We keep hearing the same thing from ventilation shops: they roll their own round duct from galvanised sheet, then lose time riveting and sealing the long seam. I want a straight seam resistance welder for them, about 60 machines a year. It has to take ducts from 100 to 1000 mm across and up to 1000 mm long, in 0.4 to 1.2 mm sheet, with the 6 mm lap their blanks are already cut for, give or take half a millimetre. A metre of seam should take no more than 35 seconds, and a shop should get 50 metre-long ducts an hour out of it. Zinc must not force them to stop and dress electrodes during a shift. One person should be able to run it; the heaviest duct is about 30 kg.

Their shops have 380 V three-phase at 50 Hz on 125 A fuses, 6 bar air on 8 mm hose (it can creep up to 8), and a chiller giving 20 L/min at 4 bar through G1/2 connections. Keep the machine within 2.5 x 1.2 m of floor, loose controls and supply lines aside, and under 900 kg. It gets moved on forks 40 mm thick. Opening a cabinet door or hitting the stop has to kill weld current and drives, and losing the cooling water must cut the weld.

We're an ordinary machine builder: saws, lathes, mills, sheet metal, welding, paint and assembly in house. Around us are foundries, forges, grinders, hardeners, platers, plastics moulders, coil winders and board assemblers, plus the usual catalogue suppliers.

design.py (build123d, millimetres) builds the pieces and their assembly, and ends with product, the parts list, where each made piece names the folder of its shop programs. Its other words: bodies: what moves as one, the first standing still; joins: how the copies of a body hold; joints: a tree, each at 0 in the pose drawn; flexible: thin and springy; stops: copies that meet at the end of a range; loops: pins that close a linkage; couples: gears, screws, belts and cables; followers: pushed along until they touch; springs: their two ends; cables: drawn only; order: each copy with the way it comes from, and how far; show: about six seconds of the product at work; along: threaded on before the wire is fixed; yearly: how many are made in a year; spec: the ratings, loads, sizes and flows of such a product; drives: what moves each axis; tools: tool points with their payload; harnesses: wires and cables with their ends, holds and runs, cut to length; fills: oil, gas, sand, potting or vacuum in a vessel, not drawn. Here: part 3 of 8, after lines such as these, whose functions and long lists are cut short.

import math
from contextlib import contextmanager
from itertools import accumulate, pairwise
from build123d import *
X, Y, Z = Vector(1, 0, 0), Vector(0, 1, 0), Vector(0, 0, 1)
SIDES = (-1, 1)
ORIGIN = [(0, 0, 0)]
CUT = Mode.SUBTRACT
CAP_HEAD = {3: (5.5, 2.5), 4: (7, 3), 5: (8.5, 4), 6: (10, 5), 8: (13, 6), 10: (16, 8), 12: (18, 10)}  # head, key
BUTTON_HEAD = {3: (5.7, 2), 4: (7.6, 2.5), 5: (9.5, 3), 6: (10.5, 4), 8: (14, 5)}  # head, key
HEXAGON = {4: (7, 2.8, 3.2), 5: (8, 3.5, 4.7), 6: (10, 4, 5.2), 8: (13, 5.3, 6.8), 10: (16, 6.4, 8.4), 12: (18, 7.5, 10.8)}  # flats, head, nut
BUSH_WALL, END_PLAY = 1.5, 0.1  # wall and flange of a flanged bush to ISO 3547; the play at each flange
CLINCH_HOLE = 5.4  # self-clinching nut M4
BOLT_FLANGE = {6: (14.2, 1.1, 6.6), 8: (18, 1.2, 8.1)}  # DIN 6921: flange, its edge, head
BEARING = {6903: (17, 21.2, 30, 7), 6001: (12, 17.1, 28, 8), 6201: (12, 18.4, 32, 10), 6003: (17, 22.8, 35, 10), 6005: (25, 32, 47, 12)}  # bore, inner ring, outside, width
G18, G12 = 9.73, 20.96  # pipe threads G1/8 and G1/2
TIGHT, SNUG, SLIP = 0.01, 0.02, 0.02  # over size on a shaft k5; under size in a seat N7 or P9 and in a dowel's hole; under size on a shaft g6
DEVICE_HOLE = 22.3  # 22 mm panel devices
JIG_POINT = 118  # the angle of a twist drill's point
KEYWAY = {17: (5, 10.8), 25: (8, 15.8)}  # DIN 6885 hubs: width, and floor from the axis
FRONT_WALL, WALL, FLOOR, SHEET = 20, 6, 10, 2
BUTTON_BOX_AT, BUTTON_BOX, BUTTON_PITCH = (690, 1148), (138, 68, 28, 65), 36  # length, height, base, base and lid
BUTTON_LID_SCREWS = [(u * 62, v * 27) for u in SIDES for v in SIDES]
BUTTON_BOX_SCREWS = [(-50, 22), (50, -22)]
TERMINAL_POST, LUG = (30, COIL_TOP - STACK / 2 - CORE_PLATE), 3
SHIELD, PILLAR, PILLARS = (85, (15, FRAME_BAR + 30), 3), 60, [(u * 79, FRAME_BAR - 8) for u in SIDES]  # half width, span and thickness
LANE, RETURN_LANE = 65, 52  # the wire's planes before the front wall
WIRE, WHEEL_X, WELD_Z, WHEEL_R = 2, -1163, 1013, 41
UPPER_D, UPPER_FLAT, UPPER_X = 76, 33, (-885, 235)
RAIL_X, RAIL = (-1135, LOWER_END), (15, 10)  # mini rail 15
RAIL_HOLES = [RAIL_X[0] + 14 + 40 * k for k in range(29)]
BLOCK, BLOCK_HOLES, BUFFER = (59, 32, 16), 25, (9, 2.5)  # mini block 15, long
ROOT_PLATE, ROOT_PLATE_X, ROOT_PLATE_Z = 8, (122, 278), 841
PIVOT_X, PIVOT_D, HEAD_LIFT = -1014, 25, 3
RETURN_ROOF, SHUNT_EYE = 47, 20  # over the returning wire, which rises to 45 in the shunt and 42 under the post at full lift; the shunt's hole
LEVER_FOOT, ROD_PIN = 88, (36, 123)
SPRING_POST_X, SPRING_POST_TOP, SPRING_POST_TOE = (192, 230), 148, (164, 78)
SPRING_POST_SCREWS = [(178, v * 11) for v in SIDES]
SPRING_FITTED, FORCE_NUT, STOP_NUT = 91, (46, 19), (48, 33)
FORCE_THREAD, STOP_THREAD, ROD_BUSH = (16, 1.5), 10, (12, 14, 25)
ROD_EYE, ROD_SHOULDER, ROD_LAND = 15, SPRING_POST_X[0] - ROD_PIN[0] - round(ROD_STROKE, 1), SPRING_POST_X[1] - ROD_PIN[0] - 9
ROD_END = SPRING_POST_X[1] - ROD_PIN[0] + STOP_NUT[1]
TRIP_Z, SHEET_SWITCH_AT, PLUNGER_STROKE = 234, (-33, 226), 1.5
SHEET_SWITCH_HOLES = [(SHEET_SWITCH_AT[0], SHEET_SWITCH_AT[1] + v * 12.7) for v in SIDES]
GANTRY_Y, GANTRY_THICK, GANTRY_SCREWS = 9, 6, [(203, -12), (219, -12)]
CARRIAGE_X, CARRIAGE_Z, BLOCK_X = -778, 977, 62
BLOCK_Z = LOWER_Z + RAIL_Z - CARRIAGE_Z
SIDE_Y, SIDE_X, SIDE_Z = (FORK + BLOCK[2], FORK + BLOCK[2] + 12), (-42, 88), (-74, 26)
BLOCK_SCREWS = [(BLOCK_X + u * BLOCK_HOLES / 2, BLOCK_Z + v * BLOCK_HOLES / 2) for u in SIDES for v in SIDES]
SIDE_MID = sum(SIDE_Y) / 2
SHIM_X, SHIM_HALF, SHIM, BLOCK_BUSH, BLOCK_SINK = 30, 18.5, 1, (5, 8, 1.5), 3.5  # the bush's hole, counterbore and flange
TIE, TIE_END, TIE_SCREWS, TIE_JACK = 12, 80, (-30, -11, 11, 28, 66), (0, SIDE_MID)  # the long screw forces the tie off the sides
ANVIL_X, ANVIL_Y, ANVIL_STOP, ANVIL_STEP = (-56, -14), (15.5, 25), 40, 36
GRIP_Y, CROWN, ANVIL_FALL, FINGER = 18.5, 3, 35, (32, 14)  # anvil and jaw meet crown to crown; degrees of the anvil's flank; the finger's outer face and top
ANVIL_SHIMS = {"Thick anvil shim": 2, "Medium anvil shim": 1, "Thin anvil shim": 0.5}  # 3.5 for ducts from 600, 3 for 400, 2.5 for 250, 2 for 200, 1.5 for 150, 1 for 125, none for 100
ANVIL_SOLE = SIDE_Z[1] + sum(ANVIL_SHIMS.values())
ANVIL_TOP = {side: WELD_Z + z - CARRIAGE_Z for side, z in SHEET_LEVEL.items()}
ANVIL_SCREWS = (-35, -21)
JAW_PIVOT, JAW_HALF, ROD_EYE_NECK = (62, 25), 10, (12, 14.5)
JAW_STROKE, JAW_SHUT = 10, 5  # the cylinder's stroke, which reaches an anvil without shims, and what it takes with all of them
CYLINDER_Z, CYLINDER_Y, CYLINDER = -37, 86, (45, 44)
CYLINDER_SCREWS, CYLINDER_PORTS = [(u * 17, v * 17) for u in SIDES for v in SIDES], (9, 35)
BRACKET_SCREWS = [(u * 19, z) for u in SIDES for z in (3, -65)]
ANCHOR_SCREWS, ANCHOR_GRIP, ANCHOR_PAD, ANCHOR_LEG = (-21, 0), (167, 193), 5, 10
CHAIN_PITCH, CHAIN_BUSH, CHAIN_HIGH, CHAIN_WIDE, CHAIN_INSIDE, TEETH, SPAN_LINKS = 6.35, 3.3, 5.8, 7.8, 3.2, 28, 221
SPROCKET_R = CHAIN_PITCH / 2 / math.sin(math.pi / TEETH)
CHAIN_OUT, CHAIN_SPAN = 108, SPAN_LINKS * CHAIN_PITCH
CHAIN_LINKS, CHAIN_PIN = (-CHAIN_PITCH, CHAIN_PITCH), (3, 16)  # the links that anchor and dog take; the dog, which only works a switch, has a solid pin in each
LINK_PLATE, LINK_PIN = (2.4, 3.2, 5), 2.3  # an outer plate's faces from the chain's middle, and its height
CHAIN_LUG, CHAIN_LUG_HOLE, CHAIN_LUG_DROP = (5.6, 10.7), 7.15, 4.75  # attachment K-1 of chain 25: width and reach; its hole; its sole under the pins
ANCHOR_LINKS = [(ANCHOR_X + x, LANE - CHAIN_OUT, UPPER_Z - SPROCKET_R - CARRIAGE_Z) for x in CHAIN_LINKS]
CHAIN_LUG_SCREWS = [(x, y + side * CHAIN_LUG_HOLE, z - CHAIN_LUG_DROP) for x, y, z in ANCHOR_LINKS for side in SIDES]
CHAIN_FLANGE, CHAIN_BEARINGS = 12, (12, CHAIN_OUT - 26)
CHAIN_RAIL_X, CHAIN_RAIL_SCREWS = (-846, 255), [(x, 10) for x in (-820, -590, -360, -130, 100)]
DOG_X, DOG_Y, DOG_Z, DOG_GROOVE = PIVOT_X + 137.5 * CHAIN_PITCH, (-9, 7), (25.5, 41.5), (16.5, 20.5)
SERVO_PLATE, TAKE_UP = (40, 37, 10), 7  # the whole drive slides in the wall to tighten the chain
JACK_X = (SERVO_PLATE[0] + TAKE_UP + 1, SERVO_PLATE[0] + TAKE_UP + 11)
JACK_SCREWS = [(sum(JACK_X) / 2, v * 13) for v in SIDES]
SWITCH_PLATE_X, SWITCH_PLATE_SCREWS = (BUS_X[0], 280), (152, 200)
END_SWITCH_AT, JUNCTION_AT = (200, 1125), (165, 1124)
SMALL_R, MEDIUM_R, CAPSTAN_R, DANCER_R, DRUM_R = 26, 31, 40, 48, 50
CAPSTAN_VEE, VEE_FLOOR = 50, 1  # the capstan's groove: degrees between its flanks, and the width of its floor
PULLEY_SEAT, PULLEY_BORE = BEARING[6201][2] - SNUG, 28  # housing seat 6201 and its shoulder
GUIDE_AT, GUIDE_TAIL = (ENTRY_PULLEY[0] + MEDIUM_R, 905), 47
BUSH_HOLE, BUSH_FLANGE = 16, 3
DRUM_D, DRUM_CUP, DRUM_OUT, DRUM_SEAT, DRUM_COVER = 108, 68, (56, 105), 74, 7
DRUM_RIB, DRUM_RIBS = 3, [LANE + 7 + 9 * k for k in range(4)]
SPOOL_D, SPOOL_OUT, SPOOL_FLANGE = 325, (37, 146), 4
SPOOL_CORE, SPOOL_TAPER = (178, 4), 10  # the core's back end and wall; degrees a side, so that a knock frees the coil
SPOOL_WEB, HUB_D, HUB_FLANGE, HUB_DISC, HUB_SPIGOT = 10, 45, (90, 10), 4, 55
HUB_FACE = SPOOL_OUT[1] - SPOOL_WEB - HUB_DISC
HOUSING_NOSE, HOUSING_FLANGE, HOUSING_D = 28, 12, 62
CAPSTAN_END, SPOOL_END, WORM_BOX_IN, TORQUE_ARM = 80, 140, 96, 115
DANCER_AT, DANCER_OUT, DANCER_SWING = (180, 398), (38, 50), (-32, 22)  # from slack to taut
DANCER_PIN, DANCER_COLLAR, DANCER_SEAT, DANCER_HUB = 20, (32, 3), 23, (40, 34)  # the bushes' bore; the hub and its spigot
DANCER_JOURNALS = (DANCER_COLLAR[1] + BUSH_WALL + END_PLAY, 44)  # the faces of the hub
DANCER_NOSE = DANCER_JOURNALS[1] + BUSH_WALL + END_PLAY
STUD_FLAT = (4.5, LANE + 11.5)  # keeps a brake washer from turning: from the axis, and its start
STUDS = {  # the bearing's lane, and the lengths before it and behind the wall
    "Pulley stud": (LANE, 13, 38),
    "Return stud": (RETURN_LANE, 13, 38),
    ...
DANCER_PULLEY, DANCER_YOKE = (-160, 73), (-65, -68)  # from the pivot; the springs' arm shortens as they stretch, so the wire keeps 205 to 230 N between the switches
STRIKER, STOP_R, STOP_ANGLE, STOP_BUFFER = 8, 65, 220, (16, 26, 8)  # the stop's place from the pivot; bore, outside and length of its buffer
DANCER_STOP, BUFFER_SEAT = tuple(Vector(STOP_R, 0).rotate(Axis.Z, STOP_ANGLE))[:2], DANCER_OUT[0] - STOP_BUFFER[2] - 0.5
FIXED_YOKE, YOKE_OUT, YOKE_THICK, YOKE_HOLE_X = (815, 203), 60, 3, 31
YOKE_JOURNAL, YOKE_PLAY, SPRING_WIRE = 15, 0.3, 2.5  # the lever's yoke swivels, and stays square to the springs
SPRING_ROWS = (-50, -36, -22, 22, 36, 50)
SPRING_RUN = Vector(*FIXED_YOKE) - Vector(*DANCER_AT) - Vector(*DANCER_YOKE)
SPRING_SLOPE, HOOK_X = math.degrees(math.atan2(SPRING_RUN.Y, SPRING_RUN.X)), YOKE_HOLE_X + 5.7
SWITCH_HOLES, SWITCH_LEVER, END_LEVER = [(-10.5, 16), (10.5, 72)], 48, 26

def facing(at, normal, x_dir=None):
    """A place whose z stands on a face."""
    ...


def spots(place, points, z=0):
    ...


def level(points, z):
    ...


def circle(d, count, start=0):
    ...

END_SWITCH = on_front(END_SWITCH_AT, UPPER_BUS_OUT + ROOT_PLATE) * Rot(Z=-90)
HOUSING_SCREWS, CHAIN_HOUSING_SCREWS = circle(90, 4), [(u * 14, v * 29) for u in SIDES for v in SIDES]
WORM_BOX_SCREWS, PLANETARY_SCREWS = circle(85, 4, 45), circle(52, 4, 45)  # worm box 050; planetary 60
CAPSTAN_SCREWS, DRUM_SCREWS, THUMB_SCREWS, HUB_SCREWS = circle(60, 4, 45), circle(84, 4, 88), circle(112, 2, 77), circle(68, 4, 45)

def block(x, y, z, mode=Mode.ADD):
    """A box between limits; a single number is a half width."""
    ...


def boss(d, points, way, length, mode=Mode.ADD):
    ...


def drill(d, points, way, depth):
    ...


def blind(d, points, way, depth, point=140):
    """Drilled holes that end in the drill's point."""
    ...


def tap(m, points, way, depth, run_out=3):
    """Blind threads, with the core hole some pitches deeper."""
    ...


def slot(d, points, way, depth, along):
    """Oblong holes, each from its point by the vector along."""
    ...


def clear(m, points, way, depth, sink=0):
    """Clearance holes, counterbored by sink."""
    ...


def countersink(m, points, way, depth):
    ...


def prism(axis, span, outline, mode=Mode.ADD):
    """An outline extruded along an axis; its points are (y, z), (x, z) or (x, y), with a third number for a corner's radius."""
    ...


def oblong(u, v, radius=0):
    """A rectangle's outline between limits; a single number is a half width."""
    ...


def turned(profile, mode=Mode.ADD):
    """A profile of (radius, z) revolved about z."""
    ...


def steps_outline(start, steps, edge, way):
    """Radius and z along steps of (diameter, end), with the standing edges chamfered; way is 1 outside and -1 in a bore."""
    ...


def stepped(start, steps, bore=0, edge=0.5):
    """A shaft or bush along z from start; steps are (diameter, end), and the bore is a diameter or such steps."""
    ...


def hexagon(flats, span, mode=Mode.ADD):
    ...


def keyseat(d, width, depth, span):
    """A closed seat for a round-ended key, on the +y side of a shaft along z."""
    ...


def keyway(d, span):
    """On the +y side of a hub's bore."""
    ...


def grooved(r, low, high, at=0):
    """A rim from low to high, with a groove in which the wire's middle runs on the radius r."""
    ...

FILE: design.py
def make_spring_post():
    (front, back), (toe, toe_top) = SPRING_POST_X, SPRING_POST_TOE
    with BuildPart() as p:
        prism("y", 22, [(toe, UPPER_FLAT), (back + 6, UPPER_FLAT), (back + 6, 62), (back, 62), (back, SPRING_POST_TOP), (front, SPRING_POST_TOP), (front, toe_top, 4.5), (toe, toe_top)])
        block((toe, back + 6), (-2.5, 4.5), (UPPER_FLAT, RETURN_ROOF), CUT)  # the returning wire passes
        clear(10, level(SPRING_POST_SCREWS, toe_top), -Z, toe_top - UPPER_FLAT, 12)
        drill(ROD_BUSH[0] + 0.5, [(front, 0, ROD_PIN[1])], X, back - front)
        drill(ROD_BUSH[1], [(back, 0, ROD_PIN[1])], -X, ROD_BUSH[2] + 5)
        tap(4, level(GANTRY_SCREWS, SPRING_POST_TOP), -Z, 9)
    return p.part


def make_spring_rod():
    """Zero at its pin. The force nuts run on the fine thread, the stop nut on the tail; its shoulder ends the head's lift."""
    with BuildPart() as p:
        stepped(-8, [(FORCE_THREAD[0], ROD_SHOULDER), (ROD_BUSH[0] - 0.05, ROD_LAND), (STOP_THREAD, ROD_END)], edge=1)
        for side in SIDES:
            block((side * 5, side * 8), 8, (-8, ROD_EYE), CUT)
        drill(8 - SNUG, [(-8, 0, 0)], X, 16)
    return p.part


def round_nut(size, thread):
    stepped(0, [size], thread, 1.5)
    for u, v in circle(size[0], 4, 45):  # for a tommy bar
        blind(6, [(u, v, size[1] / 2)], Vector(-u, -v, 0).normalized(), 8, JIG_POINT)


def make_force_nut():
    with BuildPart() as p:
        round_nut(FORCE_NUT, FORCE_THREAD[0])
    return p.part


def make_stop_nut():
    with BuildPart() as p:
        round_nut(STOP_NUT, STOP_THREAD)
        drill(5, [(0, 0, STOP_NUT[1] / 2)], X + Y, STOP_NUT[0] / 2)  # a set screw under one hole locks it
    return p.part


def make_switch_gantry():
    """Reaches from the spring post over the head, and holds the sheet switch."""
    top, y, t = SPRING_POST_TOP, GANTRY_Y, GANTRY_THICK
    knee = top + 2 * t + 2
    with BuildPart() as p:
        prism("x", (196, 226), [(-22, top), (y + t, top, 2 * t), (y + t, knee), (y, knee), (y, top + t, t), (-22, top + t)])
        prism("y", (y, y + t), [(196, knee), (226, knee), (153, 264, 3), (-16, 264, 2), (-16, 249), (-44, 249, 2), (-44, 204, 2), (-22, 204, 2), (-22, 228), (-6, 228, 2), (-6, 249), (140, 249)])
        clear(4, level(GANTRY_SCREWS, top), Z, t)
        clear(4, [(x, y, z) for x, z in SHEET_SWITCH_HOLES], Y, t)
    return p.part


# ---- Carriage; the rear pieces are drawn, and the front ones are their mirror images
def mirrored(part):
    with BuildPart() as p:
        add(part)
        mirror(about=Plane.XZ, mode=Mode.REPLACE)
    return p.part


def make_rear_carriage_side():
    (front, back), (low, high), outer = SIDE_X, SIDE_Z, SIDE_Y[1]
    with BuildPart() as p:
        prism("y", SIDE_Y, [(front, low), (TIE_END, low), (TIE_END, -36, 9), (back, -28), (back, high), (front, high)])
        prism("y", (SIDE_Y[0], SIDE_Y[0] + SHIM), oblong((SHIM_X, back + 10), (BLOCK_Z - SHIM_HALF, BLOCK_Z + SHIM_HALF), 4.5), CUT)  # for the shim
        for d, depth in ((BLOCK_BUSH[0], 12), (BLOCK_BUSH[1], BLOCK_SINK + BLOCK_BUSH[2])):
            drill(d, [(x, outer, z) for x, z in BLOCK_SCREWS], -Y, depth)
        drill(6, [(x, outer, z) for x, z in BRACKET_SCREWS], -Y, 12)
        tap(6, [(x, SIDE_MID, low) for x in TIE_SCREWS], Z, 15)
        tap(5, [(x, SIDE_MID, high) for x in ANVIL_SCREWS], -Z, 16)
    return p.part


def make_front_carriage_side():
    with BuildPart() as p:
        add(mirrored(make_rear_carriage_side()))
        tap(5, [(SIDE_X[1], -SIDE_MID, z) for z in ANCHOR_SCREWS], -X, 14)
    return p.part


def make_block_shim():
    """With the bushes, it keeps the current in the blank out of the guide's balls"""
    with BuildPart() as p:
        prism("y", SHIM / 2, oblong((SHIM_X + 0.3, SIDE_X[1]), (BLOCK_Z - SHIM_HALF + 0.3, BLOCK_Z + SHIM_HALF - 0.3), 4.5))
        clear(3, [(x, -SHIM / 2, z) for x, z in BLOCK_SCREWS], Y, SHIM)
    return p.part


def make_block_bush():
    hole, counterbore, flange = BLOCK_BUSH
    with BuildPart() as p:
        stepped(-5.5, [(hole - 0.1, 0), (counterbore - 0.5, flange)], 3.2, 0.2)
    return p.part


def make_carriage_tie():
    with BuildPart() as p:
        block((SIDE_X[0], TIE_END), SIDE_Y[1], (-TIE, 0))
        clear(6, [(x, v * SIDE_MID, 0) for x in TIE_SCREWS for v in SIDES], -Z, TIE)
        drill(5, [(*TIE_JACK, 0)], -Z, TIE)
    return p.part


def crown(y, z, way, fall, reach):
    """y, z over a rounded ridge whose crest is at y, z and looks up (1) or down: an upright flank toward the seam, and one that falls away as far as reach."""
    slope = math.tan(math.radians(fall))
    corner = z + way * CROWN * (math.hypot(1, slope) + slope - 1)
    return [(y - CROWN, corner, CROWN), (reach, corner - way * slope * (reach - y + CROWN))]


def anvil(top):
    """Its crowned nose lies under the blank's last 10 mm, inside the curve of the smallest duct; the face behind it is the blank's stop."""
    (nose, back), (inner, outer), keel = ANVIL_X, ANVIL_Y, SIDE_Z[1]
    foot = [(SIDE_Y[1], ANVIL_SOLE), (SIDE_Y[1], ANVIL_STOP)]
    with BuildPart() as p:
        prism("x", (nose, SIDE_X[0]), [(inner, keel), *crown(GRIP_Y, top, 1, ANVIL_FALL, outer), (outer, keel)])
        prism("y", ANVIL_Y, [(nose, top - 3), (nose + 4, top), (nose, top)], CUT)
        prism("x", (SIDE_X[0], back), [(inner, keel), (ANVIL_STEP - 4, keel), (ANVIL_STEP + 2, ANVIL_SOLE, 6.5), *foot, (ANVIL_STEP + 3, ANVIL_STOP), (ANVIL_STEP, top, 6.5), (inner, top)])
        clear(5, [(x, SIDE_MID, ANVIL_STOP) for x in ANVIL_SCREWS], -Z, ANVIL_STOP - ANVIL_SOLE)
    return p.part


def make_anvil_shim(name):
    with BuildPart() as p:
        block((SIDE_X[0], ANVIL_X[1]), SIDE_Y[1] - SIDE_MID, (0, ANVIL_SHIMS[name]))
        clear(5, [(x, 0, 0) for x in ANVIL_SCREWS], Z, ANVIL_SHIMS[name])
    return p.part


def make_rear_anvil():
    return anvil(ANVIL_TOP[1])


def make_front_anvil():
    return mirrored(anvil(ANVIL_TOP[-1]))


def jaw(top):
    """A bell crank: the cylinder pulls its tail outward, and its crowned finger comes down on the anvil, whose crest is at top. The sheet keeps its own slope between them."""
    swing, pivot = math.degrees(math.atan2(JAW_SHUT, JAW_PIVOT[1] - CYLINDER_Z)), Vector(*JAW_PIVOT)
    y, z, _ = pivot + (Vector(GRIP_Y, top + 0.1 + CROWN) - pivot).rotate(Axis.Z, -swing)
    heel, back = FINGER[0], top + FINGER[1]
    finger = [*crown(y, z - CROWN, -1, 5, heel)[::-1], (y - CROWN, back - 3), (y, back)]
    with BuildPart() as p:
        prism("x", JAW_HALF, [(*crown(y, z - CROWN, -1, 5, heel + 3)[1], 5), *finger[1:], (38, back, 10), (70, 33, 4), (70, 16), (68, CYLINDER_Z - 9, 4), (56, CYLINDER_Z - 9, 4), (54.5, 29.5, 4.5), (48, 29.5)])
        prism("x", (ANVIL_X[0] + 4, -JAW_HALF), [*finger, (heel, back)])
        drill(10, [(-JAW_HALF, *JAW_PIVOT)], X, 2 * JAW_HALF)
        prism("y", (50, 72), oblong(4.2, (CYLINDER_Z - 20, CYLINDER_Z + 10), 3.5), CUT)
        slot(6.1, [(-JAW_HALF, JAW_PIVOT[0], CYLINDER_Z - 1)], X, 2 * JAW_HALF, 1.5 * Z)
    return p.part


def make_rear_jaw():
    return jaw(ANVIL_TOP[1])


def make_front_jaw():
    return mirrored(jaw(ANVIL_TOP[-1]))


def make_jaw_bracket():
    with BuildPart() as p:
        prism("x", 27, [(SIDE_Y[1], SIDE_Z[0]), (CYLINDER_Y, SIDE_Z[0]), (CYLINDER_Y, 20), (70, 34), (SIDE_Y[1], 34)])
        block(JAW_HALF + 0.1, (SIDE_Y[1], 80), (SIDE_Z[0], 34), CUT)
        drill(9, [(-27, JAW_PIVOT[0], CYLINDER_Z)], X, 54)  # the rod eye's pin is driven through here
        drill(8 - SNUG, [(-27, *JAW_PIVOT)], X, 54)
        drill(16, [(0, CYLINDER_Y, CYLINDER_Z)], -Y, 12)
        clear(6, [(x, CYLINDER_Y, z) for x, z in BRACKET_SCREWS], -Y, 33, 8)
        tap(5, [(u, CYLINDER_Y, CYLINDER_Z + v) for u, v in CYLINDER_SCREWS], -Y, 13)
    return p.part


def make_rod_eye():  # zero at its pin
    with BuildPart() as p:
        stepped(-6, [(12, ROD_EYE_NECK[0]), (6.2, ROD_EYE_NECK[1]), (8, 22)])
        for side in SIDES:
            block((side * 4, side * 6), 6, (-6, 9), CUT)
        drill(6 - SNUG, [(-6, 0, 0)], X, 12)
    return p.part


def make_chain_anchor():
    """The carriage's tail; two attachment links of the chain's lower run are screwed down on its table."""
    back, (_, chain_y, _), top = SIDE_X[1] + ANCHOR_PAD, ANCHOR_LINKS[0], CHAIN_LUG_SCREWS[0][2]
    with BuildPart() as p:
        prism("y", (-SIDE_Y[1], -SIDE_Y[0]), [(back, -28), (back + ANCHOR_LEG, -28), (back + ANCHOR_LEG, 24, 6.5), (ANCHOR_GRIP[1], 24), (ANCHOR_GRIP[1], top), (ANCHOR_GRIP[0], top), (ANCHOR_GRIP[0], 45, 6.5), (back, 45)])
        block(ANCHOR_GRIP, (-SIDE_Y[0], chain_y + CHAIN_LUG[1]), (40, top))
        tap(3, CHAIN_LUG_SCREWS, -Z, 6.5)
        drill(8, [(back, -SIDE_MID, z) for z in ANCHOR_SCREWS], X, ANCHOR_LEG)
    return p.part


def make_anchor_pad():  # with the bushes, it keeps the live carriage off the earthed chain
    with BuildPart() as p:
        block((0, ANCHOR_PAD), (SIDE_Y[1] - SIDE_Y[0]) / 2, (-28, SIDE_Z[1]))
        clear(5, [(0, 0, z) for z in ANCHOR_SCREWS], X, ANCHOR_PAD)
    return p.part


def make_anchor_bush():
    with BuildPart() as p:
        stepped(0.5 - ANCHOR_LEG, [(7.9, 0), (11.5, 2)], 5.1, 0.3)
    return p.part


# ---- Carriage drive
def sprocket_teeth(inside):
    """28 teeth for chain 25, about z = 0."""
    seat = CHAIN_BUSH / 2 + 0.05
    with BuildSketch(mode=Mode.PRIVATE) as sketch:
        Circle(SPROCKET_R + 1.7)
        Circle(inside / 2, mode=CUT)
        with PolarLocations(SPROCKET_R, TEETH):
            Circle(seat, mode=CUT)
            Polygon((-seat / 2, -seat * 0.866), (3, -seat * 1.155 - 1.73), (3, seat * 1.155 + 1.73), (-seat / 2, seat * 0.866), align=None, mode=CUT)
    extrude(sketch.sketch, 1.4, both=True)


def make_drive_sprocket():
    with BuildPart() as p:
        sprocket_teeth(40)
        stepped(-16, [(22, -14), (44, 6)], 17)
        keyway(17, (-16, 6))  # keyed hub 17
    return p.part


def make_idler_sprocket():
    """Of nylon, so that the chain is insulated from the head. Housing seat 6001, with a groove for a circlip 28."""
    with BuildPart() as p:
        sprocket_teeth(40)
        stepped(-5.5, [(46, 7.5)], [(25, -4), (28 - SNUG, 7.5)])
        drill(29.4, [(0, 0, 4)], Z, 1.3)
    return p.part


def make_chain_housing():
    """Its spigot slides in the wall and centres the servo plate. Housing seats 6003."""
    (rear, front), wide = CHAIN_BEARINGS, BEARING[6003][3]
    with BuildPart() as p:
        stepped(-FRONT_WALL - 6, [(39.95, 0), (76, CHAIN_FLANGE), (46, front + wide)], [(36, rear - 1), (35, rear + wide), (30, front), (35, front + wide)])
        clear(6, level(CHAIN_HOUSING_SCREWS, 0), Z, CHAIN_FLANGE)
    return p.part


def make_chain_shaft():  # shaft seats 6003
    (rear, front), wide, end = CHAIN_BEARINGS, BEARING[6003][3], CHAIN_OUT + 5.5
    with BuildPart() as p:
        stepped(-24, [(28, rear - 2), (22, rear), (17 + TIGHT, rear + wide), (16.8, front), (17 + TIGHT, front + wide), (17 - SLIP, end)])
        drill(14, [(0, 0, -24)], Z, 30)
        slot(5, [(0, 0, -28)], Y, 14, 29 * Z)  # keyed hub 14, open to the outside
        keyseat(17, 5, 3, (CHAIN_OUT - 13, CHAIN_OUT + 3))
        tap(6, [(0, 0, end)], -Z, 12)
    return p.part


def make_chain_spacer():  # between the inner rings
    with BuildPart() as p:
        stepped(CHAIN_BEARINGS[0] + BEARING[6003][3], [(22, CHAIN_BEARINGS[1])], 17.2)
    return p.part


def make_servo_plate():
    long, wide, thick = SERVO_PLATE
    with BuildPart() as p:
        prism("z", (-thick, 0), oblong(long, wide, 5))
        drill(40, [(0, 0, 0)], -Z, thick)  # planetary 60 mount
        countersink(5, level(PLANETARY_SCREWS, 0), -Z, thick)
        drill(6, level(CHAIN_HOUSING_SCREWS, 0), -Z, thick)
        tap(5, [(long, 0, -thick / 2)], -X, 15.5, 2)
    return p.part


def make_jack_block():  # its screw draws the servo plate along, against the chain
    with BuildPart() as p:
        block(JACK_X, 20, (-SERVO_PLATE[2], 0))
        clear(5, level(JACK_SCREWS, 0), -Z, SERVO_PLATE[2])
        clear(5, [(JACK_X[0], 0, -SERVO_PLATE[2] / 2)], X, JACK_X[1])
    return p.part


def make_chain_rail():
    """The chain's upper run slides on it, insulated from the arm."""
    with BuildPart() as p:
        block(CHAIN_RAIL_X, (-16, 0), (-6, round(SPROCKET_R - CHAIN_HIGH / 2 - 0.1, 1)))
        block(CHAIN_RAIL_X, (-16, -14), DOG_GROOVE, CUT)
        clear(5, [(x, -16, v) for x, v in CHAIN_RAIL_SCREWS], Y, 16, 6)
    return p.part


def make_chain_dog():
    """Pinned astride the upper run, it slides in the rail's groove, and has turned the end switch by 26 degrees 16 mm before the buffer."""
    low, high, top, half = DOG_GROOVE[0] + 0.2, DOG_GROOVE[1] - 0.2, round(SPROCKET_R + CHAIN_HIGH / 2, 1), CHAIN_WIDE / 2 + 0.1
    (front, back), (sole, crest) = DOG_Y, DOG_Z
    section = [(front, low), (-4.3, low), (-4.3, high), (-6.2, high), (-6.2, sole), (-half, sole), (-half, top), (half, top), (half, sole), (back, sole), (back, crest), (front, crest)]
    with BuildPart() as p:
        prism("x", 15, section)
        prism("y", 10, [(-15, low), (15, low), (15, crest - 6), (9, crest), (-9, crest), (-15, crest - 6)], Mode.INTERSECT)
        drill(CHAIN_PIN[0] - SNUG, [(x, 0, top) for x in CHAIN_LINKS], Z, crest - top)
    return p.part

def make_switch_plate():
    z = END_SWITCH_AT[1]
    with BuildPart() as p:
        prism("z", (0, ROOT_PLATE), oblong(SWITCH_PLATE_X, 18, 3))
        countersink(5, [(x, 0, ROOT_PLATE) for x in SWITCH_PLATE_SCREWS], -Z, ROOT_PLATE)
        drill(4, [(s.X, s.Z - z, 0) for s in spots(END_SWITCH, SWITCH_HOLES)] + [(JUNCTION_AT[0], JUNCTION_AT[1] - z, 0)], Z, ROOT_PLATE)
    return p.part


# ---- Wire system; turned pieces have z out of the wall
def pulley(r):
    with BuildPart() as p:
        turned(grooved(r, -6.5, 6.5) + steps_outline(-6.5, [(PULLEY_BORE, -5), (PULLEY_SEAT, 6.5)], 0.4, -1)[::-1])
    return p.part


def make_small_pulley():
    return pulley(SMALL_R)


def make_medium_pulley():
    return pulley(MEDIUM_R)


def make_wrap_pulley():
    return pulley(CAPSTAN_R)


def make_dancer_pulley():
    return pulley(DANCER_R)


def stud_threads(name):
    """The spans of M12 at both ends."""
    lane, nose, tail = STUDS[name]
    return (-tail, -8), ((DRUM_SEAT + 5 if name == "Drum stud" else lane) + 3, lane + nose)


def stud(name):
    lane, nose, tail = STUDS[name]
    with BuildPart() as p:
        stepped(-tail, [(12, BUSH_FLANGE), (22, lane - 8), (17, lane - 5), (12 - SLIP, lane + nose)], edge=1)  # shaft seat 6201
    return p.part


def make_pulley_stud():
    return stud("Pulley stud")


def make_return_stud():
    return stud("Return stud")


def make_long_stud():
    with BuildPart() as p:
        add(stud("Long stud"))
        block((STUD_FLAT[0], 6), 6, (STUD_FLAT[1], sum(STUDS["Long stud"][:2])), CUT)
    return p.part


def make_drum_stud():
    return stud("Drum stud")


def make_dancer_stud():
    return stud("Dancer stud")


def make_brake_felt():
    with BuildPart() as p:
        stepped(0, [(48, 6)], 34, 0)
    return p.part


def make_brake_washer():
    with BuildPart() as p:
        stepped(0, [(48, 3)], edge=0)
        with BuildSketch() as hole:  # bears on the stud's flat
            Circle(6.25)
            with Locations((STUD_FLAT[0] + 0.25, 0)):
                Rectangle(4, 12, align=(Align.MIN, Align.CENTER), mode=CUT)
            fillet(hole.vertices().group_by(Axis.X)[-1], 0.5)
        extrude(amount=3, mode=CUT)
    return p.part


def make_tension_disc():
    """Two of them pinch the wire; z = 0 is the face that bears on it. Without wire their hubs meet, and leave a gap to thread it into."""
    hub = 0.15 - WIRE / 2
    with BuildPart() as p:
        turned([(6.1, hub), (11, hub), (12, 0), (42, 0), (52, 2.5), (52, 4), (6.1, 4)])
    return p.part


def make_guide_post():
    """Of laminate, as the wire is live."""
    with BuildPart() as p:
        stepped(0, [(16, 82)])
        drill(8, [(0, -8, LANE)], Y, 16)
        tap(6, [(0, 0, 0)], Z, 17)
        drill(6, [(0, 0, 82)], -Z, 82 - LANE)
    return p.part


def make_guide_tube():
    with BuildPart() as p:
        stepped(-GUIDE_TAIL, [(7.95, 8)], 4)
    return p.part


def make_lay_drum():
    """The spent wire is laid from groove to groove as the spool fills."""
    r, (back, front) = DRUM_R - WIRE / 2, DRUM_OUT
    ribs = [corner for z in DRUM_RIBS for corner in ((r, z - DRUM_RIB), (r + DRUM_RIB, z - 0.5), (r + DRUM_RIB, z + 0.5), (r, z + DRUM_RIB))]
    bore = steps_outline(back, [(PULLEY_SEAT, LANE + 5), (PULLEY_BORE, DRUM_SEAT), (PULLEY_SEAT, DRUM_SEAT + 10), (DRUM_CUP, front)], 0.4, -1)[::-1]
    with BuildPart() as p:
        turned([(DRUM_D / 2, back), (DRUM_D / 2, back + 3), (r, back + 7), *ribs, (r, front), *bore])
        tap(5, level(DRUM_SCREWS, front), -Z, 10)
    return p.part


def make_drum_cover():
    with BuildPart() as p:
        turned([(DRUM_CUP / 2, 0), (DRUM_R - WIRE / 2, 0), (DRUM_D / 2, 4), (DRUM_D / 2, DRUM_COVER), (DRUM_CUP / 2, DRUM_COVER)])
        clear(5, level(DRUM_SCREWS, 0), Z, DRUM_COVER)
    return p.part


def make_drum_spacer():
    with BuildPart() as p:
        stepped(LANE + 5, [(17, DRUM_SEAT)], 12.2)
    return p.part


def make_bearing_housing():
    back = -FRONT_WALL - HOUSING_FLANGE
    with BuildPart() as p:
        stepped(back, [(110, -FRONT_WALL), (HOUSING_D - 0.05, HOUSING_NOSE)], [(47, back + 12), (42, HOUSING_NOSE - 12), (47, HOUSING_NOSE)], 1)  # housing seats 6005
        clear(8, level(HOUSING_SCREWS, back), Z, HOUSING_FLANGE)
    return p.part


def drive_shaft(end):  # keyed shaft 25 at both ends
    back = -WORM_BOX_IN - 45.5
    with BuildPart() as p:
        stepped(back, [(25 - SLIP, -FRONT_WALL - HOUSING_FLANGE), (25 + TIGHT, -FRONT_WALL), (30, HOUSING_NOSE - 12), (25 + TIGHT, HOUSING_NOSE), (25 - SLIP, end - 0.5)])
        keyseat(25, 8, 4, (-WORM_BOX_IN - 20, -WORM_BOX_IN + 20))
        keyseat(25, 8, 4, (34, 74))
        tap(8, [(0, 0, back)], Z, 16)
        tap(8, [(0, 0, end - 0.5)], -Z, 16)
    return p.part


def make_capstan_shaft():
    return drive_shaft(CAPSTAN_END)


def make_spool_shaft():
    return drive_shaft(SPOOL_END)


def make_shaft_spacer():  # between the bearing and the hollow shaft
    with BuildPart() as p:
        stepped(46 - WORM_BOX_IN, [(32, -FRONT_WALL - HOUSING_FLANGE)], 25.2)
    return p.part


def make_capstan_hub():
    """Insulates the live ring from the shaft."""
    with BuildPart() as p:
        stepped(HOUSING_NOSE, [(31.5, HOUSING_NOSE + 2), (43.95, CAPSTAN_END - 8), (78, CAPSTAN_END)], 25)
        prism("z", (HOUSING_NOSE, CAPSTAN_END), oblong(KEYWAY[25][0] / 2, (0, KEYWAY[25][1] + 2.2), 2.6), CUT)  # for key 8 x 7; laminate takes round corners
        clear(5, level(CAPSTAN_SCREWS, CAPSTAN_END), -Z, 8)
    return p.part


def make_capstan_ring():
    """The wire wedges between the flanks, clear of the floor: at a friction of 0.15 it pulls four times the dancer's tension."""
    half, rim, front = math.radians(CAPSTAN_VEE / 2), CAPSTAN_R + 2, CAPSTAN_END - 8
    apex = CAPSTAN_R - WIRE / 2 / math.sin(half)
    flank = [(rim, (rim - apex) * math.tan(half)), (apex + VEE_FLOOR / 2 / math.tan(half), VEE_FLOOR / 2)]
    groove = [(r, LANE - w) for r, w in flank] + [(r, LANE + w) for r, w in flank[::-1]]
    with BuildPart() as p:
        turned([(22, 50), (rim - 0.5, 50), (rim, 50.5), *groove, (rim, front - 0.5), (rim - 0.5, front), (22, front)])
        tap(5, level(CAPSTAN_SCREWS, CAPSTAN_END - 8), -Z, 10)
    return p.part


def make_torque_plate():
    with BuildPart() as p:
        prism("z", (0, 6), [(-55, -55, 30), (40, -55, 30), (TORQUE_ARM + 16, -14, 10), (TORQUE_ARM + 16, 14, 10), (40, 55, 30), (-55, 55, 30)])
        drill(70.2, [(0, 0, 0)], Z, 6)  # worm box 050
        clear(8, level(WORM_BOX_SCREWS, 0), Z, 6)
        clear(10, [(TORQUE_ARM, 0, 0)], Z, 6)
    return p.part


def make_torque_post():
    long = WORM_BOX_IN - 49.5 - FRONT_WALL
    with BuildPart() as p:
        stepped(0, [(30, long)])
        tap(10, [(0, 0, long)], -Z, 16)
    return p.part


def make_spool_hub():
    with BuildPart() as p:
        stepped(HOUSING_NOSE, [(36, HOUSING_NOSE + 2), (HUB_D, HUB_FACE - HUB_FLANGE[1]), (HUB_FLANGE[0], HUB_FACE), (HUB_D - 0.05, SPOOL_END)], 25)
        keyway(25, (HOUSING_NOSE, SPOOL_END))  # keyed hub 25
        drill(9, level(HUB_SCREWS, HUB_FACE), -Z, HUB_FLANGE[1])
    return p.part


def make_spool_insulator():
    """With the bushes, it keeps the live wire's current out of the shaft's bearings"""
    with BuildPart() as p:
        stepped(0, [(HUB_FLANGE[0], HUB_DISC), (HUB_SPIGOT - 0.2, SPOOL_END - HUB_FACE)], HUB_D)
        clear(6, level(HUB_SCREWS, 0), Z, HUB_DISC)
    return p.part


def make_spool_bush():
    with BuildPart() as p:
        stepped(0.5 - HUB_FLANGE[1], [(8.9, 0), (14, 2)], 6.2, 0.3)
    return p.part


def spool_flange(bore):
    stepped(0, [(SPOOL_D, SPOOL_FLANGE)], bore, 0)
    drill(36, level(circle(224, 6, 16), 0), Z, SPOOL_FLANGE)


def make_spool_back():
    with BuildPart() as p:
        spool_flange(HUB_FLANGE[0] + 10)
    return p.part


def make_spool_front():
    """Comes off, to free the coil of spent wire."""
    with BuildPart() as p:
        spool_flange(32)
        clear(8, level(THUMB_SCREWS, 0), Z, SPOOL_FLANGE)
    return p.part


def core_radius(out, under=0):
    """Of the spool's core, so far out of the wall and so deep under its face."""
    taper = math.radians(SPOOL_TAPER)
    return round(SPOOL_CORE[0] / 2 - (out - SPOOL_OUT[0]) * math.tan(taper) - under / math.cos(taper), 1)


def make_spool_core():
    back, front = SPOOL_OUT
    seat = core_radius(front, SPOOL_CORE[1])
    with BuildPart() as p:
        turned([(core_radius(back), back), (core_radius(front), front), (seat, front), (seat, front - SPOOL_WEB), (core_radius(back, SPOOL_CORE[1]), back)])
        drill(4, [(0, 0, LANE)], -Y, SPOOL_CORE[0])  # takes the wire's end
    return p.part


def make_spool_web():
    with BuildPart() as p:
        stepped(-SPOOL_WEB, [(2 * core_radius(SPOOL_OUT[1], SPOOL_CORE[1]), 0)], HUB_SPIGOT, 0)
        drill(8, level(THUMB_SCREWS, 0), -Z, SPOOL_WEB)
        drill(6, level(HUB_SCREWS, 0), -Z, SPOOL_WEB)
    return p.part


def make_dancer_pivot():
    """A screw from inside draws its collar against the wall"""
    tail = 0.5 - FRONT_WALL
    with BuildPart() as p:
        stepped(tail, [(DANCER_PIN - SLIP, 0), DANCER_COLLAR, (DANCER_PIN - 0.05, DANCER_NOSE)])
        tap(8, [(0, 0, tail)], Z, 16)
        tap(8, [(0, 0, DANCER_NOSE)], -Z, 16)
    return p.part


def make_dancer_lever():
    """Two arms: the wire pulls the upper one toward the spool, and the springs the lower one; the striker behind works the switches."""
    thick = DANCER_OUT[1] - DANCER_OUT[0]
    with BuildPart() as p:
        prism("z", (0, thick), [(-81, -90, 14), (-45, -86, 14), (-32, -34, 20), (58, -20, 22), (58, 58, 30), (-61, 12, 30), (-169, 104, 16), (-193, 68, 16), (-129, -4, 60)])
        drill(DANCER_HUB[1] + 0.2, ORIGIN, Z, thick)
        drill(BUSH_HOLE, [(*DANCER_PULLEY, 0)], Z, thick)
        drill(10, [(*DANCER_YOKE, 0)], Z, thick)
    return p.part


def make_dancer_hub():  # its spigot is welded in striker and lever
    rear, front = DANCER_JOURNALS
    with BuildPart() as p:
        stepped(rear, [(DANCER_HUB[0], DANCER_OUT[0] - STRIKER), (DANCER_HUB[1], front)], DANCER_SEAT)
    return p.part


def make_striker():
    """Lies behind the lever. Its lobe has turned either switch by 20 degrees at the dancer's trips, and its slot ends the swing on the buffer"""
    wide = STOP_BUFFER[1] + 1
    play = math.degrees((wide - STOP_BUFFER[1]) / 2 / STOP_R)
    track = Edge.make_circle(STOP_R, start_angle=STOP_ANGLE + DANCER_SWING[0] + play, end_angle=STOP_ANGLE + DANCER_SWING[1] - play)
    with BuildPart() as p:
        with BuildSketch():
            Circle(25)
            SlotCenterPoint((DANCER_STOP[0] / 2, DANCER_STOP[1] / 2), DANCER_STOP, 40)
            SlotArc(track, wide + 20)
            SlotArc(track, wide, mode=CUT)
        extrude(amount=STRIKER, dir=-Z)
        prism("z", (-STRIKER, 0), [(3, 2), (57, 2, 4), (48, 32, 4), (22, 43, 4)])
        drill(DANCER_HUB[1] + 0.2, ORIGIN, -Z, STRIKER)
    return p.part


def make_dancer_stop():
    bore, outside, long = STOP_BUFFER
    with BuildPart() as p:
        stepped(0, [(outside + 4, BUFFER_SEAT - 2), (outside - 2, BUFFER_SEAT), (bore + 0.2, BUFFER_SEAT + long)])
        tap(10, ORIGIN, Z, 23)
    return p.part


def make_spring_yoke():
    edge = YOKE_HOLE_X + 7
    with BuildPart() as p:
        with BuildSketch():
            with BuildLine():
                ThreePointArc((edge, 59), (-24, 0), (edge, -59))
                Line((edge, -59), (edge, 59))
            make_face()
        extrude(amount=YOKE_THICK, dir=Z)
        drill(YOKE_JOURNAL, ORIGIN, Z, YOKE_THICK)
        drill(4, [(YOKE_HOLE_X, v, 0) for v in (0, *SPRING_ROWS)], Z, YOKE_THICK)
    return p.part


def make_yoke_spacer():
    with BuildPart() as p:
        stepped(DANCER_OUT[1], [(22, YOKE_OUT), (YOKE_JOURNAL - YOKE_PLAY, YOKE_OUT + YOKE_THICK + YOKE_PLAY)], 10.5, 0.2)
    return p.part


def make_yoke_post():
    with BuildPart() as p:
        stepped(0, [(30, YOKE_OUT), (YOKE_JOURNAL - YOKE_PLAY, YOKE_OUT + YOKE_THICK)], 10.5, 0.2)
    return p.part


# ---- Standard parts
def shank(m, length):
    tip = min(0.12 * m, 0.6)
    return [(0, -length), (m / 2 - tip, -length), (m / 2, tip - length)]


def make_cap_screw(m, length):
    head, key = CAP_HEAD[m]
    with BuildPart() as p:
        turned([*shank(m, length), (m / 2, 0), (head / 2, 0), (head / 2, 0.9 * m), (head / 2 - 0.09 * m, m), (0, m)])
        hexagon(key, (0.45 * m, m), CUT)
    return p.part


def make_button_screw(m, length):
    head, key = BUTTON_HEAD[m]
    with BuildPart() as p:
        turned([*shank(m, length), (m / 2, 0), (head / 2, 0), (head / 2, 0.08 * m), (0.45 * head, 0.22 * m), (0.62 * key, 0.55 * m), (0, 0.55 * m)])
        hexagon(key, (0.22 * m, m), CUT)
    return p.part


def make_countersunk_screw(m, length):
    with BuildPart() as p:
        turned([*shank(m, length), (m / 2, -0.62 * m), (1.12 * m, 0), (0, 0)])
        hexagon(BUTTON_HEAD[m][1], (-0.44 * m, 0), CUT)
    return p.part


def make_hexagon_bolt(m, length):
    flats, head, _ = HEXAGON[m]
    with BuildPart() as p:
        turned([*shank(m, length), (m / 2, 0), (0, 0)])
        hexagon(flats, (0, head))
    return p.part


def make_flange_bolt(m, length):
    flats, (flange, edge, head) = HEXAGON[m][0], BOLT_FLANGE[m]
    with BuildPart() as p:
        turned([*shank(m, length), (m / 2, 0), (flange / 2, 0), (flange / 2, edge), (0.6 * flats, 1.6 * edge), (0, 1.6 * edge)])
        hexagon(flats, (0, head))
    return p.part


def make_thumb_screw():
    with BuildPart() as p:
        turned([*shank(8, 16), (4, 0), (8, 0), (8, 12), (15, 12), (15, 18, 1.5), (0, 18)])
    return p.part


def make_nut(m, high=None):
    with BuildPart() as p:
        hexagon(HEXAGON[m][0], (0, high or HEXAGON[m][2]))
        drill(m, [(0, 0, 0)], Z, HEXAGON[m][2])
    return p.part


def make_lock_nut():
    """ISO 7040, M12."""
    with BuildPart() as p:
        add(make_nut(12))
        stepped(HEXAGON[12][2], [(17, 14.4)], 12, 0)
    return p.part


def make_clinch_nut():
    with BuildPart() as p:
        stepped(-0.9, [(CLINCH_HOLE, 0), (7.9, 2)], 4, 0)
    return p.part


def make_buffer():  # its spigot fills the rail's counterbore
    with BuildPart() as p:
        stepped(-4.5, [(5.9, 0), BUFFER], 3.2, 0)
    return p.part


def make_ring(bore, outside, high, edge=0):
    """A washer, plain bush, standoff or ring nut."""
    with BuildPart() as p:
        stepped(0, [(outside, high)], bore, edge)
    return p.part


def make_set_screw(m, length):
    with BuildPart() as p:
        turned([*shank(m, length), (m / 2, 0), (0, 0)])
        hexagon(m / 2, (-0.39 * length, 0), CUT)
    return p.part


def make_eye_nut():
    """DIN 582, M12."""
    with BuildPart() as p:
        turned([(0, 0), (15, 0), (15, 4), (11, 13), (0, 13)])
        with Locations(facing((0, 0, 26), Y)):
            Torus(21, 6)
        block(30, 30, (-5, 0), CUT)
        drill(12, [(0, 0, 0)], Z, 15)
    return p.part


def make_circlip():
    """DIN 472, 28 x 1.2, as it sits in its groove."""
    with BuildPart() as p:
        stepped(0, [(29.4, 1.2)], 24.6, 0)
        boss(4.6, [(u * 4.5, 11.3, 0) for u in SIDES], Z, 1.2)
        block(2.4, (0, 15), (0, 1.2), CUT)
        drill(2, [(u * 4.5, 11.3, 0) for u in SIDES], Z, 1.2)
    return p.part


def make_flanged_bush(bore, flange, long):
    with BuildPart() as p:
        stepped(BUSH_WALL - long, [(bore + 2 * BUSH_WALL + 0.05, 0), (flange, BUSH_WALL)], bore, 0.3)
    return p.part


def make_dowel(d, long):
    with BuildPart() as p:
        stepped(0, [(d, long)], edge=d / 10)
    return p.part


def make_tie_rod():
    with BuildPart() as p:
        turned([*shank(12, 215), (6, 0), (0, 0)])
    return p.part


def make_key(wide, high, long):
    with BuildPart() as p:
        with BuildSketch(Plane.XZ):
            SlotOverall(long, wide, rotation=90)
        extrude(amount=-high)
    return p.part


def make_inner_ring(number):
    bore, ring, _, wide = BEARING[number]
    return make_ring(bore, ring, wide, 0.3)


def make_outer_ring(number):
    _, ring, outside, wide = BEARING[number]
    return make_ring(ring + 0.4, outside, wide, 0.3)


def make_o_ring(bore, cord):
    with BuildPart() as p:
        Torus((bore + cord) / 2, cord / 2)
    return p.part


# ---- Bought units
def make_guide_rail():
    """Mini rail 15, its foot on z = 0 and its middle at x = 0."""
    (wide, high), middle, half = RAIL, sum(RAIL_X) / 2, (RAIL_X[1] - RAIL_X[0]) / 2
    holes = [(x - middle, 0, high) for x in RAIL_HOLES]
    with BuildPart() as p:
        block(half, wide / 2, (0, high))
        for side in SIDES:
            block(half, (side * (wide / 2 - 1.2), side * wide), (6, 8.5), CUT)
        drill(3.5, holes, -Z, high)
        drill(6, holes, -Z, 4.5)
    return p.part


def make_rail_block():
    (long, wide, top), gap = BLOCK, RAIL[0] / 2 + 0.02
    with BuildPart() as p:
        block(long / 2, wide / 2, (4, top))
        block(long / 2, gap, (0, RAIL[1] + 0.02), CUT)
        for side in SIDES:
            block(long / 2, (side * (gap - 1.2), side * gap), (6.02, 8.48))
        drill(3, [(x - BLOCK_X, v - BLOCK_Z, top) for x, v in BLOCK_SCREWS], -Z, 4)
    return p.part


def make_cylinder_case():
    side, long = CYLINDER
    ports = [(side / 2, 0, z) for z in CYLINDER_PORTS]
    with BuildPart() as p:
        prism("z", (0, long), oblong(side / 2, side / 2, 4))
        turned([(0, 0), (6.05, 0), (6.05, 12), (16, 12), (16, 24 + JAW_STROKE), (0, 24 + JAW_STROKE)], CUT)
        clear(5, level(CYLINDER_SCREWS, 0), Z, long)
        drill(G18, ports, -X, 6)
        drill(3, ports, -X, 12.5)
        drill(2.5, [(side / 2 - 10.5, 0, CYLINDER_PORTS[0])], Z, CYLINDER_PORTS[1] - CYLINDER_PORTS[0])
        for v in (-7, 7):  # sensor grooves
            block((-side / 2, 3 - side / 2), (v - 2, v + 2), (0, long), CUT)
    return p.part


def make_cylinder_rod():
    with BuildPart() as p:
        stepped(-12, [(12, 12), (31.9, 24)], edge=0)
        drill(8, [(0, 0, -12)], Z, 13)
        for side in SIDES:  # for a 10 mm spanner
            block((side * 5, side * 6), 6, (-12, -7), CUT)
    return p.part


def make_chain():
    """470 links; zero on the idler's axis. Inner and outer plates are one, and the bushes of the straight runs square"""
    step, waist = 360 / TEETH, 1
    wrap = [Vector(SPROCKET_R, 0).rotate(Axis.Z, 90 + k * step) for k in range(TEETH // 2 + 1)]
    with BuildPart() as p:
        with BuildSketch():
            for way, mode in ((1, Mode.ADD), (-1, CUT)):
                r = SPROCKET_R + way * CHAIN_HIGH / 2
                run = [(0, r)] + [((k + f) * CHAIN_PITCH, r - way * dip) for k in range(3, SPAN_LINKS - 3, 2) for f, dip in ((0.15, 0), (0.5, waist), (0.85, 0))] + [(CHAIN_SPAN, r)]
                with BuildLine():
                    Polyline(*run)
                    ThreePointArc((CHAIN_SPAN, r), (CHAIN_SPAN + r, 0), (CHAIN_SPAN, -r))
                    Polyline(*[(x, -y) for x, y in run[::-1]])
                    ThreePointArc((0, -r), (-r, 0), (0, r))
                make_face(mode=mode)
        extrude(amount=CHAIN_WIDE, dir=Z)
        drill(2 * SPROCKET_R + 6.2, [(x, 0, (CHAIN_WIDE - CHAIN_INSIDE) / 2) for x in (0, CHAIN_SPAN)], Z, CHAIN_INSIDE)
        boss(CHAIN_BUSH, [w + Z for w in wrap] + [Vector(CHAIN_SPAN, 0, 1) - w for w in wrap], Z, CHAIN_WIDE - 2)
        with Locations((CHAIN_SPAN / 2, 0, CHAIN_WIDE / 2)):
            with GridLocations(CHAIN_PITCH, 2 * SPROCKET_R, SPAN_LINKS - 6, 2):
                Box(CHAIN_PITCH - CHAIN_BUSH, CHAIN_HIGH + 1, CHAIN_INSIDE, mode=CUT)
        for x in (CARRIAGE_X + at[0] - PIVOT_X for at in ANCHOR_LINKS):  # the attachment links bring their own pins and outer plates
            drill(LINK_PIN + 0.06, [(x + side * CHAIN_PITCH / 2, -SPROCKET_R, 0) for side in SIDES], Z, CHAIN_WIDE)
            for side in SIDES:
                block((x - CHAIN_PITCH, x + CHAIN_PITCH), (-SPROCKET_R - CHAIN_HIGH, 0), (CHAIN_WIDE / 2 + side * (LINK_PLATE[0] - 0.05), CHAIN_WIDE / 2 + side * CHAIN_WIDE), CUT)
    return p.part


def make_attachment_link():
    """A connecting link with a bent lug on each plate; zero between its pins. Its spring clip is left off"""
    (inner, outer, high), (wide, reach) = LINK_PLATE, CHAIN_LUG
    with BuildPart() as p:
        with BuildSketch(Plane.XZ.offset(-outer)):
            SlotCenterToCenter(CHAIN_PITCH, high)
        extrude(amount=outer - inner)
        prism("x", wide / 2, [(inner, 0), (inner, -CHAIN_LUG_DROP, 1.2), (reach, -CHAIN_LUG_DROP), (reach, outer - inner - CHAIN_LUG_DROP), (outer, outer - inner - CHAIN_LUG_DROP, 0.4), (outer, 0)])
        clear(3, [(0, CHAIN_LUG_HOLE, 0)], -Z, CHAIN_LUG_DROP)
        mirror(about=Plane.XZ)
        boss(LINK_PIN, [(side * CHAIN_PITCH / 2, -CHAIN_WIDE / 2, 0) for side in SIDES], Y, CHAIN_WIDE)
    return p.part


def make_worm_gearmotor():
    """Worm box 050 with an IEC 71 B14 motor; zero in the middle of the hollow shaft."""
    with BuildPart() as p:
        prism("z", 43.5, oblong((-60, 84), 60, 10))
        boss(70, [(0, 0, -46)], Z, 92)
        for d, start, long in ((70, 60, 10), (105, 70, 25), (116, 95, 135), (138, 230, 65)):
            boss(d, [(50, -start, 0)], -Y, long)
        with BuildSketch(Plane.XZ.offset(105)):  # cooling ribs
            with Locations((50, 0)):
                with PolarLocations(62, 24, 7.5):
                    Rectangle(10, 2.5)
        extrude(amount=125)
        prism("z", (-108, -55), oblong((12, 88), (-190, -110), 6))
        drill(40.2, [(0, 0, -46)], Z, 92)
        drill(8, level(WORM_BOX_SCREWS, 43.5), -Z, 12)
    return p.part


def make_hollow_shaft():
    with BuildPart() as p:
        stepped(-46, [(40, 46)], 25)
        block(4, (0, 15.8), 46, CUT)
    return p.part


def make_servo_gearmotor():
    """Planetary 60 with a servo 60; its face on z = 0."""
    with BuildPart() as p:
        stepped(-62, [(60, 0), (40, 3)], edge=0)
        prism("z", (-185, -62), oblong(30, 30, 6))
        block(12, (30, 42), (-178, -140))
        drill(17.2, [(0, 0, 3)], -Z, 28)
        drill(5, level(PLANETARY_SCREWS, 0), -Z, 11)
    return p.part


def make_servo_shaft():
    with BuildPart() as p:
        stepped(-24.9, [(17, 5), (14, 35)])
        prism("y", (0, 9), oblong(2.5, (8, 33), 2.4))
    return p.part


def make_coil_spring(outside, wire, pitch, long, thick=None):
    """A compression spring as fitted, with ground ends; of round wire, or of flat wire that is so thick."""
    r = (outside - wire) / 2
    with BuildPart() as p:
        with BuildLine():
            Helix(pitch, long + 2 * pitch, r, center=(0, 0, -pitch))
        with BuildSketch(Plane.XZ):
            with Locations((r, -pitch)):
                if thick:
                    Rectangle(wire, thick)
                else:
                    Circle(wire / 2)
        sweep(is_frenet=True)
        block(outside, outside, (0, long), Mode.INTERSECT)
    return p.part


def make_dancer_spring():
    """Zero in the middle of one hook. The 222 close coils are one tube"""
    long, outside = SPRING_RUN.length - 2 * HOOK_X, 13
    with BuildPart() as p:
        stepped(2.3, [(outside, long - 2.3)], outside - 2 * SPRING_WIRE, 0)
        for z, way in ((0, Y), (long, -Y)):
            axis = Axis((0, 0, z), way)
            with BuildSketch(Plane.XY.offset(z), mode=Mode.PRIVATE) as wire:
                with Locations(((SPRING_WIRE - outside) / 2, 0)):
                    Circle(SPRING_WIRE / 2 - 0.02)
            revolve(wire.sketch.rotate(axis, 40), axis, -175)
    return p.part


def make_limit_switch():
    """Zero under the lever's shaft."""
    with BuildPart() as p:
        prism("z", (0, 22), oblong(14, (12, 76), 2))
        prism("z", (22, 25), oblong(13, (21, 67), 3))
        prism("z", (2, 27), oblong(11, 12, 2))
        boss(14, [(0, 76, 12)], Y, 12)
        drill(4.3, level(SWITCH_HOLES, 0), Z, 25)
        drill(6.1, [(0, 0, 27)], -Z, 15)
    return p.part


def make_switch_lever(long):
    with BuildPart() as p:
        stepped(12.1, [(6, 27.2), (14, 32)])
        block(4.5, (-long - 5, 14), (29, 32))
        boss(18, [(0, -long, 32)], Z, 5)
    return p.part


def make_sheet_switch():
    with BuildPart() as p:
        prism("y", (GANTRY_Y - 17.5, GANTRY_Y), oblong((-20, 13), 24.6, 2))
        boss(11, [(13, 0, TRIP_Z - SHEET_SWITCH_AT[1])], X, 6)
        drill(7.1, [(19, 0, TRIP_Z - SHEET_SWITCH_AT[1])], -X, 12)
        drill(4.2, [(0, GANTRY_Y, z - SHEET_SWITCH_AT[1]) for _, z in SHEET_SWITCH_HOLES], -Y, 17.5)
    return p.part


def make_terminal_post():
    d, high = TERMINAL_POST
    with BuildPart() as p:
        turned([(0, 0), (d / 2, 0), (d / 2, 5), (d / 2 - 4, 10), (d / 2 - 4, high - 10), (d / 2, high - 5), (d / 2, high), (0, high)])
        drill(8, [(0, 0, 0)], Z, 14)
        drill(8, [(0, 0, high)], -Z, 14)
    return p.part


def make_pillar():
    with BuildPart() as p:
        turned([*shank(4, 7), (2, 0), (0, 0)])
        hexagon(7, (0, PILLAR))
        drill(4, [(0, 0, PILLAR)], -Z, 9)
    return p.part


def make_thermal_switch():
    with BuildPart() as p:
        stepped(-6, [(4, 0), (16, 12)])
        for side in SIDES:
            block((side * 4.6, side * 5.4), 3.15, (12, 22))
    return p.part


def make_junction_box():
    with BuildPart() as p:
        prism("z", (0, 25), oblong(18, 21, 3))
        clear(4, [(0, 0, 25)], -Z, 25, 5)
    return p.part


def button_shell(high, floor):
    """One half of the button box; floor is the span of its closed side."""
    long, wide = BUTTON_BOX[0] / 2, BUTTON_BOX[1] / 2
    prism("z", (0, high), oblong(long, wide, 4))
    prism("z", (0, high), oblong(long - 2.5, wide - 2.5), CUT)
    block(long - 2.5, wide - 2.5, floor)
    boss(11, level(BUTTON_LID_SCREWS, 0), Z, high)


def make_button_base():
    with BuildPart() as p:
        button_shell(BUTTON_BOX[2], (0, 3))
        drill(4, level(BUTTON_LID_SCREWS, BUTTON_BOX[2]), -Z, 12)
        clear(4, level(BUTTON_BOX_SCREWS, 0), Z, 3)
        drill(BUSH_HOLE, [(0, 0, 0)], Z, 3)
    return p.part


def make_button_lid():
    high = BUTTON_BOX[3] - BUTTON_BOX[2]
    with BuildPart() as p:
        button_shell(high, (high - 3, high))
        fillet(p.faces().sort_by(Axis.Z)[-1].outer_wire().edges(), 2)
        clear(4, level(BUTTON_LID_SCREWS, high), -Z, high, 4)
        drill(DEVICE_HOLE, [(k * BUTTON_PITCH, 0, high) for k in (-1, 0, 1)], -Z, 3)
    return p.part
